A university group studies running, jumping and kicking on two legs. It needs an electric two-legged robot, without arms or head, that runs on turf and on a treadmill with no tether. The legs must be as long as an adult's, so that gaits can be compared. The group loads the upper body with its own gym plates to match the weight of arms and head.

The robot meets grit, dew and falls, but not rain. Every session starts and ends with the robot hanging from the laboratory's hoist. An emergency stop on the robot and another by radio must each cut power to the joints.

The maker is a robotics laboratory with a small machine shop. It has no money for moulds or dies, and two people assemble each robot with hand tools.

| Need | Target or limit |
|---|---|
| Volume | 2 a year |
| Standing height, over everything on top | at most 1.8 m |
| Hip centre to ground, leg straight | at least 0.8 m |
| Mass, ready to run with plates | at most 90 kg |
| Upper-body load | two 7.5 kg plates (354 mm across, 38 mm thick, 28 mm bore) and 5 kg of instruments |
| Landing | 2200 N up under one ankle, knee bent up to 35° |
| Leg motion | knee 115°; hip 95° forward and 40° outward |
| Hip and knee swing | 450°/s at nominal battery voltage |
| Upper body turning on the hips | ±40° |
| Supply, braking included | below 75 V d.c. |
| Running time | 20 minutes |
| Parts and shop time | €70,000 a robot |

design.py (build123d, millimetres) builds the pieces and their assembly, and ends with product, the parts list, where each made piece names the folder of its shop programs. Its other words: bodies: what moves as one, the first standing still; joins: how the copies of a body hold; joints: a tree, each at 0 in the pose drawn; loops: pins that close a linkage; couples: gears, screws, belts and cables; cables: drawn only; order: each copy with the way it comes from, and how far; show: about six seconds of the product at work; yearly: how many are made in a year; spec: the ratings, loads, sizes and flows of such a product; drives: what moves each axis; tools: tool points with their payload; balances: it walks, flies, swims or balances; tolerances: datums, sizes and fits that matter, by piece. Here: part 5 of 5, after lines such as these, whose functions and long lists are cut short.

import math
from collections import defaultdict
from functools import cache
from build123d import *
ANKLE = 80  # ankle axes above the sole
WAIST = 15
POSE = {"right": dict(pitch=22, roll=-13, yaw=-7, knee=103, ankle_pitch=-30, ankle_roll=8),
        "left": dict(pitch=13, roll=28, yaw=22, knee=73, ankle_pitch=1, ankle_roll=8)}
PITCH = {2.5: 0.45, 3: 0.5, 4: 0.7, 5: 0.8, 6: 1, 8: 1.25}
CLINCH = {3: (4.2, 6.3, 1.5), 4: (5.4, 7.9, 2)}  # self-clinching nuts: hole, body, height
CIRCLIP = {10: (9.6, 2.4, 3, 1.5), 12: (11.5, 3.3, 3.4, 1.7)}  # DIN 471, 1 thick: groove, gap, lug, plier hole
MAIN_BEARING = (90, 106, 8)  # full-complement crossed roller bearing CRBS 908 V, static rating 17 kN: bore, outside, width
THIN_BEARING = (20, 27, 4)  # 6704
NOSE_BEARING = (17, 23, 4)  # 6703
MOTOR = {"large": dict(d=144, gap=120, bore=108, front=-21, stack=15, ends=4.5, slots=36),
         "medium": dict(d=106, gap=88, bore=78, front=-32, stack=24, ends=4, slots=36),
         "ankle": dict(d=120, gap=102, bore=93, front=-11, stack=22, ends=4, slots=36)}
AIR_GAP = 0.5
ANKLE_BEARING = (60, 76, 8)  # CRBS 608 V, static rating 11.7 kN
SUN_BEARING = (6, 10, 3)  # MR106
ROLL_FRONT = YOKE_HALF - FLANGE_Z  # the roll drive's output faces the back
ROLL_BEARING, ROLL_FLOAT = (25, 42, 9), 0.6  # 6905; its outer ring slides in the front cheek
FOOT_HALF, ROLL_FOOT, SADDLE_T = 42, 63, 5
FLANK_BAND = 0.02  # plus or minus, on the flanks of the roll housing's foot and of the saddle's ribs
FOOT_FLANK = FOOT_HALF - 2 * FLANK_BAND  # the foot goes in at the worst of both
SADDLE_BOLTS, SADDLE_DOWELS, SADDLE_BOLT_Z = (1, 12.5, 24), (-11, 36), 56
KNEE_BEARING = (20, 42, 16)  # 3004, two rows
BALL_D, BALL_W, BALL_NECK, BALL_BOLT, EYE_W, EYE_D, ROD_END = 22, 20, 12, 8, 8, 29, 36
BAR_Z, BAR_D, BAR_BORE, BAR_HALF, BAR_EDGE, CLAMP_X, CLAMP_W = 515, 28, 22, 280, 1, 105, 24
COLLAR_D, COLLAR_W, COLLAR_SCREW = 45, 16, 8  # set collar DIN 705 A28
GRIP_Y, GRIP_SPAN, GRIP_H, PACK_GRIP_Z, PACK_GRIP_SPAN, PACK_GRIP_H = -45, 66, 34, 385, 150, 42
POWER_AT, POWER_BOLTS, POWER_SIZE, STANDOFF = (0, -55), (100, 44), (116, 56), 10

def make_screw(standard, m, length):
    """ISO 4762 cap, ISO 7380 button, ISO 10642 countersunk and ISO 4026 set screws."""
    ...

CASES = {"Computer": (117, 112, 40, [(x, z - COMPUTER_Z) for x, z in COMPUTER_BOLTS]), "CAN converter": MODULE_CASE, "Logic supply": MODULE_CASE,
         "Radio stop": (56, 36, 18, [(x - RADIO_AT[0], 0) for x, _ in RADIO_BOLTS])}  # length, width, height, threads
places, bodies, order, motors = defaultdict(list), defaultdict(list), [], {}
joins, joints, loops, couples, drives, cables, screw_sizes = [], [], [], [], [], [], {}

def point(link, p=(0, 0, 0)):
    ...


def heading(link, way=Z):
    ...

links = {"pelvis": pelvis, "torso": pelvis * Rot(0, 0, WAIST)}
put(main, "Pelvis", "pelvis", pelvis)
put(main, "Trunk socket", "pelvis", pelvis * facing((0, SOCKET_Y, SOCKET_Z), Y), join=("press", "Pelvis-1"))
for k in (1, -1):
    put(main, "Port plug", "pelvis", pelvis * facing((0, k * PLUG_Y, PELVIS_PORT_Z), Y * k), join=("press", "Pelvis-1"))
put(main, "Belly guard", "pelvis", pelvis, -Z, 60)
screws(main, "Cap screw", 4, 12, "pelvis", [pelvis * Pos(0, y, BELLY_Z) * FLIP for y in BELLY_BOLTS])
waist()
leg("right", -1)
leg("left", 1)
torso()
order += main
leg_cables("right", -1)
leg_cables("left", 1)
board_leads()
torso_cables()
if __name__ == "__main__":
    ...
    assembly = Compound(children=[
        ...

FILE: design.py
        *[at * make_screw("ISO10642", 5, 16) for at in places["Sunk screw M5x16"]],  # Sunk screw M5x16
    ])

# ================================================================ the product
# Material and finish.
ALLOY, BLACK_ALLOY, FRAME, SHEET = ("aluminium 7075-T6", "aluminium"), ("aluminium 7075-T6", "black paint"), ("aluminium 6061-T6", "aluminium"), ("aluminium 5052-H32", "aluminium")
GEAR_STEEL, TOUGH_STEEL, TUBE = ("case-hardening steel 16MnCr5", "steel"), ("alloy steel 42CrMo4", "steel"), ("alloy steel 42CrMo4", "blackened steel")
NYLON, SPACER, FOAM, RUBBER, BOARD = ("PA12", "black plastic"), ("acetal (POM)", "black plastic"), ("foam", "#1fa8a0 plastic"), ("rubber", "black rubber"), ("FR4", "green plastic")
BUSH, SHIM_STEEL = ("PA6", "white plastic"), ("spring steel", "steel")
MADE = {
    ALLOY: ["Pelvis", "Yoke base", "Front cheek", "Rear cheek", "Roll housing", "Drum seat", "Left outer thigh", "Left inner thigh", "Left knee crank",
        "Left shank", "Right outer thigh", "Right inner thigh", "Right knee crank", "Right shank", "Knee link", "Ankle crank", "Foot yoke", "Foot plate", "Large housing",
        "Medium housing", "Large retainer", "Large lid", "Large rotor hub", "Medium retainer", "Medium lid", "Medium rotor hub", "Output flange", "Carrier",
        "Carrier plate", "Ankle rotor hub", "Ankle carrier", "Ankle carrier plate", "Ankle lid"],
    NYLON: ["Belly guard", "Hip ring", "Hip cap", "Hip guard", "Left outer cover", "Left inner cover", "Right outer cover", "Right inner cover", "Shin guard", "Calf cap",
        "Shoe", "Corner guard", "Bumper", "Lower back shell", "Upper back shell", "Fan hood"],
    BLACK_ALLOY: ["Roll cap"],
    TOUGH_STEEL: ["Saddle", "Knee axle", "Axle washer", "Long rod", "Short rod", "Ankle cross", "Heel bar"],
    SHIM_STEEL: ["Clamp washer"],
    FOAM: ["Cushion"],
    RUBBER: ["Sole"],
    FRAME: ["Large cable tube", "Medium cable tube", "Torso base", "Torso top", "Corner post", "Shelf", "Bar hanger", "Bar cap", "Plate washer", "Gear cover", "Ankle gear cover"],
    GEAR_STEEL: ["Large sun", "Medium sun", "Planet pinion", "Planet wheel", "Ankle sun", "Ankle planet", "Fixed ring", "Output ring", "Ankle ring"],
    BUSH: ["Tube bush"],
    BOARD: ["Driver board", "Power board"],
    SHEET: ["Front panel", "Front hatch", "Side panel", "Back panel"],
    TUBE: ["Crossbar"],
    SPACER: ["Bar spacer"],
}


def unit(name, finish, grams, **more):
    return {"bought": name, "finish": finish, "grams": grams, **more}


def thread(d, start, end, male=False):
    return {"male": male, "d": d, "pitch": PITCH.get(d, 1), "from": list(start), "to": list(end)}


def base_threads(spots, d, depth):
    return [thread(d, (x, y, 0), (x, y, depth)) for x, y in spots]


bought = {name: {"bought": size} for name, size in screw_sizes.items()}
HARD = "hardened steel, 60 HRC"
for name in [name for name in places if name.startswith(("Dowel", "Planet pin "))]:
    d, length = map(int, name.split()[-1].split("x"))
    sold_as = f"hardened dowel pin {d} m6 x {length}, steel, ISO 8734" if name.startswith("Dowel") else f"ground bearing pin {d} h5 x {length}, 100Cr6"
    bought[name] = unit(sold_as, "steel", round(0.0062 * d * d * length, 1), material=HARD)
bought |= {f"Circlip {d}": unit(f"shaft circlip DIN 471 {d} x 1, groove {groove} x 1.1", "blackened steel", grams, material="spring steel") for (d, (groove, *_)), grams in zip(CIRCLIP.items(), (0.4, 0.5))}
bought |= {f"Clinch nut M{m}": {"bought": f"CLINCH M{m}"} for m in CLINCH}
for winding, size, (stack, copper, magnets), kt in (("Large", "large", (520, 160, 250), 0.32), ("Medium", "medium", (440, 65, 230), 0.18), ("Roll", "medium", (440, 65, 230), 0.32),
                                                    ("Ankle", "ankle", (445, 75, 215), 0.44)):
    m = MOTOR[size]
    stator = f"frameless motor stator {m['d']} x {m['stack']}, cobalt iron, 67 V 50 A peak, {kt} N m/A, with thermistor"
    bought |= {f"{winding} stator": unit(stator, "blackened steel", stack), f"{winding} windings": unit(stator, "copper", copper),
               f"{size.capitalize()} magnet ring": unit(f"frameless motor rotor {m['gap'] - 2 * AIR_GAP:g} x {m['stack'] + 2}, N52SH magnets", "steel", magnets)}
for name, kind, size, grams in (("Main", "crossed roller bearing CRBS 908 V", MAIN_BEARING, 135), ("Ankle", "crossed roller bearing CRBS 608 V", ANKLE_BEARING, 94), ("Rotor", "ball bearing 6704", THIN_BEARING, 6),
                                ("Nose", "ball bearing 6703", NOSE_BEARING, 4), ("Sun", "ball bearing MR106", SUN_BEARING, 0.7), ("Knee", "two-row angular ball bearing 3004", KNEE_BEARING, 88),
                                ("Roll", "ball bearing 6905", ROLL_BEARING, 42)):
    bought |= {f"{name} bearing {ring} ring": unit("{} {} x {} x {}, sealed".format(kind, *size), "steel", grams / 2) for ring in ("outer", "inner")}
bought |= {
    "Pull dowel": unit("hardened dowel pin 6 m6 x 20 with M4 thread, steel, ISO 8735", "steel", 4, material=HARD),
    "Ankle pin": unit("hinge pin 10 f7 x 38, headed, with circlip groove", "steel", 27, material=HARD),
    "Link pin": unit("hinge pin 12 f7 x 28, headed, with circlip groove", "steel", 30, material=HARD),
    "Crank pin": unit("hinge pin 12 f7 x 31.5, headed", "steel", 31, material=HARD),
    "Roll pin": unit("hinge pin 10 f7 x 24, with set screw groove", "steel", 14, material=HARD),
    "Needle cup": unit("drawn cup needle bearing HK0810, 8 x 12 x 10", "steel", 3),
    "Ankle needle cup": unit("drawn cup needle bearing HK1012, 10 x 14 x 12", "steel", 4.8),
    "Crank needle cup": unit("drawn cup needle bearing HK2512, 25 x 32 x 12", "steel", 20),
    "Crank race": unit("needle bearing inner ring LR 20 x 25 x 12.5", "steel", 16),
    "Thrust washer 8": unit("shim washer 8 x 14 x 0.2, hardened steel, DIN 988", "steel", 0.16, material="spring steel"),
    "Thrust washer 10": unit("shim washer 10 x 16 x 0.2, hardened steel, DIN 988", "steel", 0.19, material="spring steel"),
    "Gap pad": unit("thermal gap pad 8 x 38 x 1, 5 W/m K, self-adhesive", "light grey plastic", 0.9, material="rubber"),
    "Vent membrane": unit("self-adhesive vent membrane 96 x 0.3, ePTFE", "black plastic", 1.5),
    "Port plug": unit("ribbed blanking plug for a 28 mm bore", "black rubber", 3, material="rubber"),
    "Link bush": unit("wrapped composite bush 12 x 14 x 12", "bronze", 3.5),
    "Ankle bush": unit("flanged composite bush 10 x 12 x 9, flange 18", "bronze", 3.4),
    "Rod end": unit("wide-angle rod end M8, bore 8, 35 degrees, 14 kN", "steel", 32, threads=[thread(8, (ROD_END, 0, 0), (ROD_END - 16, 0, 0))]),
    "Rod end ball": unit("wide-angle rod end M8, bore 8, 35 degrees, 14 kN", "chrome", 34),
    "Lock nut": {"bought": "ISO4035 M8"}, "Antenna nut": {"bought": "ISO4035 M6"}, "Fan nut": {"bought": "ISO4032 M3"},
    "Encoder ring": unit("encoder ring magnet 32 x 20 x 2.5, N42, magnetised across", "blackened steel", 9),
    "Encoder disc": unit("encoder ring magnet 32 x 6 x 2, N42, magnetised across", "blackened steel", 11.5),
    "Trunk socket": unit("moulded cable junction 28, 100 V 150 A, with keyed plugs", "black rubber", 40, material="rubber"),
    "Cable bush": unit("snap-in cable bush for a 15 mm hole, 3 mm panel", "black rubber", 1, material="rubber"),
    "Weight plate": unit("rubber-coated weight plate 7.5 kg, bore 28", "black rubber", 7500),
    "Set collar": unit("set collar 28 x 45 x 16, steel, DIN 705", "blackened steel", 115, threads=[thread(COLLAR_SCREW, (COLLAR_D / 2, 0, COLLAR_W / 2), (BAR_D / 2, 0, COLLAR_W / 2))]),
    "Battery": unit("lithium-ion battery pack 16S4P 57.6 V 690 Wh, 200 A peak, with switch, protection and thermistors", "aluminium", 5400),
    "Battery handle": unit("lithium-ion battery pack 16S4P 57.6 V 690 Wh, 200 A peak, with switch, protection and thermistors", "black plastic", 60),
    "Top handle": unit("bridge handle 66, M5", "black plastic", 25, threads=base_threads([(k * GRIP_SPAN / 2, 0) for k in (1, -1)], 5, 11)),
    "Computer": unit("mini computer 19 V 65 W with EtherCAT port and gamepad receiver", "dark grey paint", 520, threads=base_threads(CASES["Computer"][3], 3, 8)),
    "CAN converter": unit("EtherCAT to CAN converter, 6 channels, 19 V 3 W", "dark grey paint", 90, threads=base_threads(CASES["CAN converter"][3], 3, 8)),

    "Logic supply": unit("DC-DC converter 36-75 V to 19 V 100 W", "aluminium", 160, threads=base_threads(CASES["Logic supply"][3], 3, 8)),
    "Radio stop": unit("radio stop receiver 19 V 1 W, safety relay 2 A", "dark grey paint", 45, threads=base_threads(CASES["Radio stop"][3], 3, 8)),
    "Contactor": unit("DC contactor 100 V 150 A with precharge, coil 9-36 V 2 W", "black plastic", 190),
    "Main fuse": unit("slow fuse 80 V 60 A in its covered holder", "black plastic", 70),
    "Logic fuse": unit("blade fuse 80 V 5 A in its covered holder", "black plastic", 12),
    "Brake resistor": unit("aluminium-housed brake resistor 2.2 ohm 25 W, 300 J a pulse", "aluminium", 16),
    "Inertial unit": unit("inertial measurement unit, USB 5 V 0.5 W", "#c0281e paint", 15),
    "Fan": unit("axial fan 40 x 40 x 10, 24 V 1 W, 11 m3/h", "black plastic", 17),
    "Standoff": unit("male-female hexagon standoff M3 x 10 + 6", "brass", 2, threads=[thread(3, (0, 0, STANDOFF), (0, 0, STANDOFF - 7)), thread(3, (0, 0, 0), (0, 0, -6), True)]),
    "Stop switch": unit("emergency stop button 16 mm, 2 NC, 30 V 2 A", "black plastic", 12, threads=[thread(16, (0, 0, 0), (0, 0, -9.5), True)]),
    "Stop button": unit("emergency stop button 16 mm, 2 NC, 30 V 2 A", "#c0281e plastic", 6),
    "Stop nut": unit("panel nut M16 x 1", "black plastic", 1, threads=[thread(16, (0, 0, 0), (0, 0, -4))]),
    "Antenna": unit("stub antenna 2.4 GHz, M6 stud", "black plastic", 9, threads=[thread(6, (0, 0, 0), (0, 0, -8), True)]),
}


def stance(seconds, waist, right, left):
    move = {"waist": waist - WAIST}
    for hand, angles in (("right", right), ("left", left)):
        for (key, drawn), angle in zip(POSE[hand].items(), angles):
            move[f"{hand} {'hip ' * (key in ('pitch', 'roll', 'yaw'))}{key.replace('_', ' ')}"] = angle - drawn
    return {"move": move, "seconds": seconds}


ROLL_FLANK_Z = sum(SADDLE_BOLTS[:2]) / 2 - ROLL_FRONT  # the flanks are gauged between two screws
REACH, PUSH, TUCK, SUPPORT, KICK = (52, 2, 0, 35, -10, 0), (-25, 2, 0, 25, 28, 0), (30, 4, 4, 115, 10, 0), (18, 0, 0, 42, -22, 0), (80, 10, 18, 12, 25, -8)
product = {
    "name": "Armless running biped",
    "yearly": 2,
    "balances": True,
    "pieces": {name: {"folder": name.lower().replace(" ", "_"), "material": material, "finish": finish} for (material, finish), names in MADE.items() for name in names} | bought,
    "bodies": dict(bodies), "joins": joins, "joints": joints, "loops": loops, "couples": couples, "drives": drives, "cables": cables, "order": order,
    # Each carrier and its plate are screwed together for reaming. The hip's foot is held close, for the screws have to draw the saddle's steel ribs onto it; whether they do is still to be worked out.
    "tolerances": {"together": [["Carrier", "Carrier plate"], ["Ankle carrier", "Ankle carrier plate"]],
                   "Roll housing": {"features": [{"at": [k * FOOT_FLANK, -SADDLE_BOLT_Z, ROLL_FLANK_Z], "place": FLANK_BAND} for k in (1, -1)]},
                   "Saddle": {"features": [{"at": [ROLL_FLANK_Z + ROLL_FRONT, k * FOOT_HALF, ROLL_FOOT + SADDLE_T - SADDLE_BOLT_Z], "place": FLANK_BAND} for k in (1, -1)]}},
    # The bar carries 5 kg beyond its plates, and each foot a football.
    "tools": [{"on": "Crossbar-1", "at": point(links["torso"], (0, 0, BAR_Z)), "payload_kg": 5}]
             + [{"on": f"Sole-{n}", "at": point(links[hand + " foot"], (0, 0, -ANKLE)), "payload_kg": 0.45} for n, hand in enumerate(POSE, 1)],
    "show": [stance(0.7, -12, REACH, PUSH), stance(0.5, 0, SUPPORT, TUCK), stance(0.5, 12, PUSH, REACH), stance(0.5, 0, TUCK, SUPPORT), stance(0.5, -12, REACH, PUSH), stance(0.5, 0, SUPPORT, TUCK),
             stance(0.7, 25, (-30, 15, -10, 95, 25, 10), SUPPORT), stance(0.7, -28, KICK, SUPPORT), stance(1.2, WAIST, *[POSE[hand].values() for hand in POSE])],
    # A running stride lands three times the robot's weight on one foot.
    "spec": {"grams": 75000, "volts": 67.2,
             "loads": [{"on": "Sole-2", "newtons": 2200, "way": heading(links["left foot"]), "at": point(links["left foot"], (0, 0, -ANKLE))}]},
}
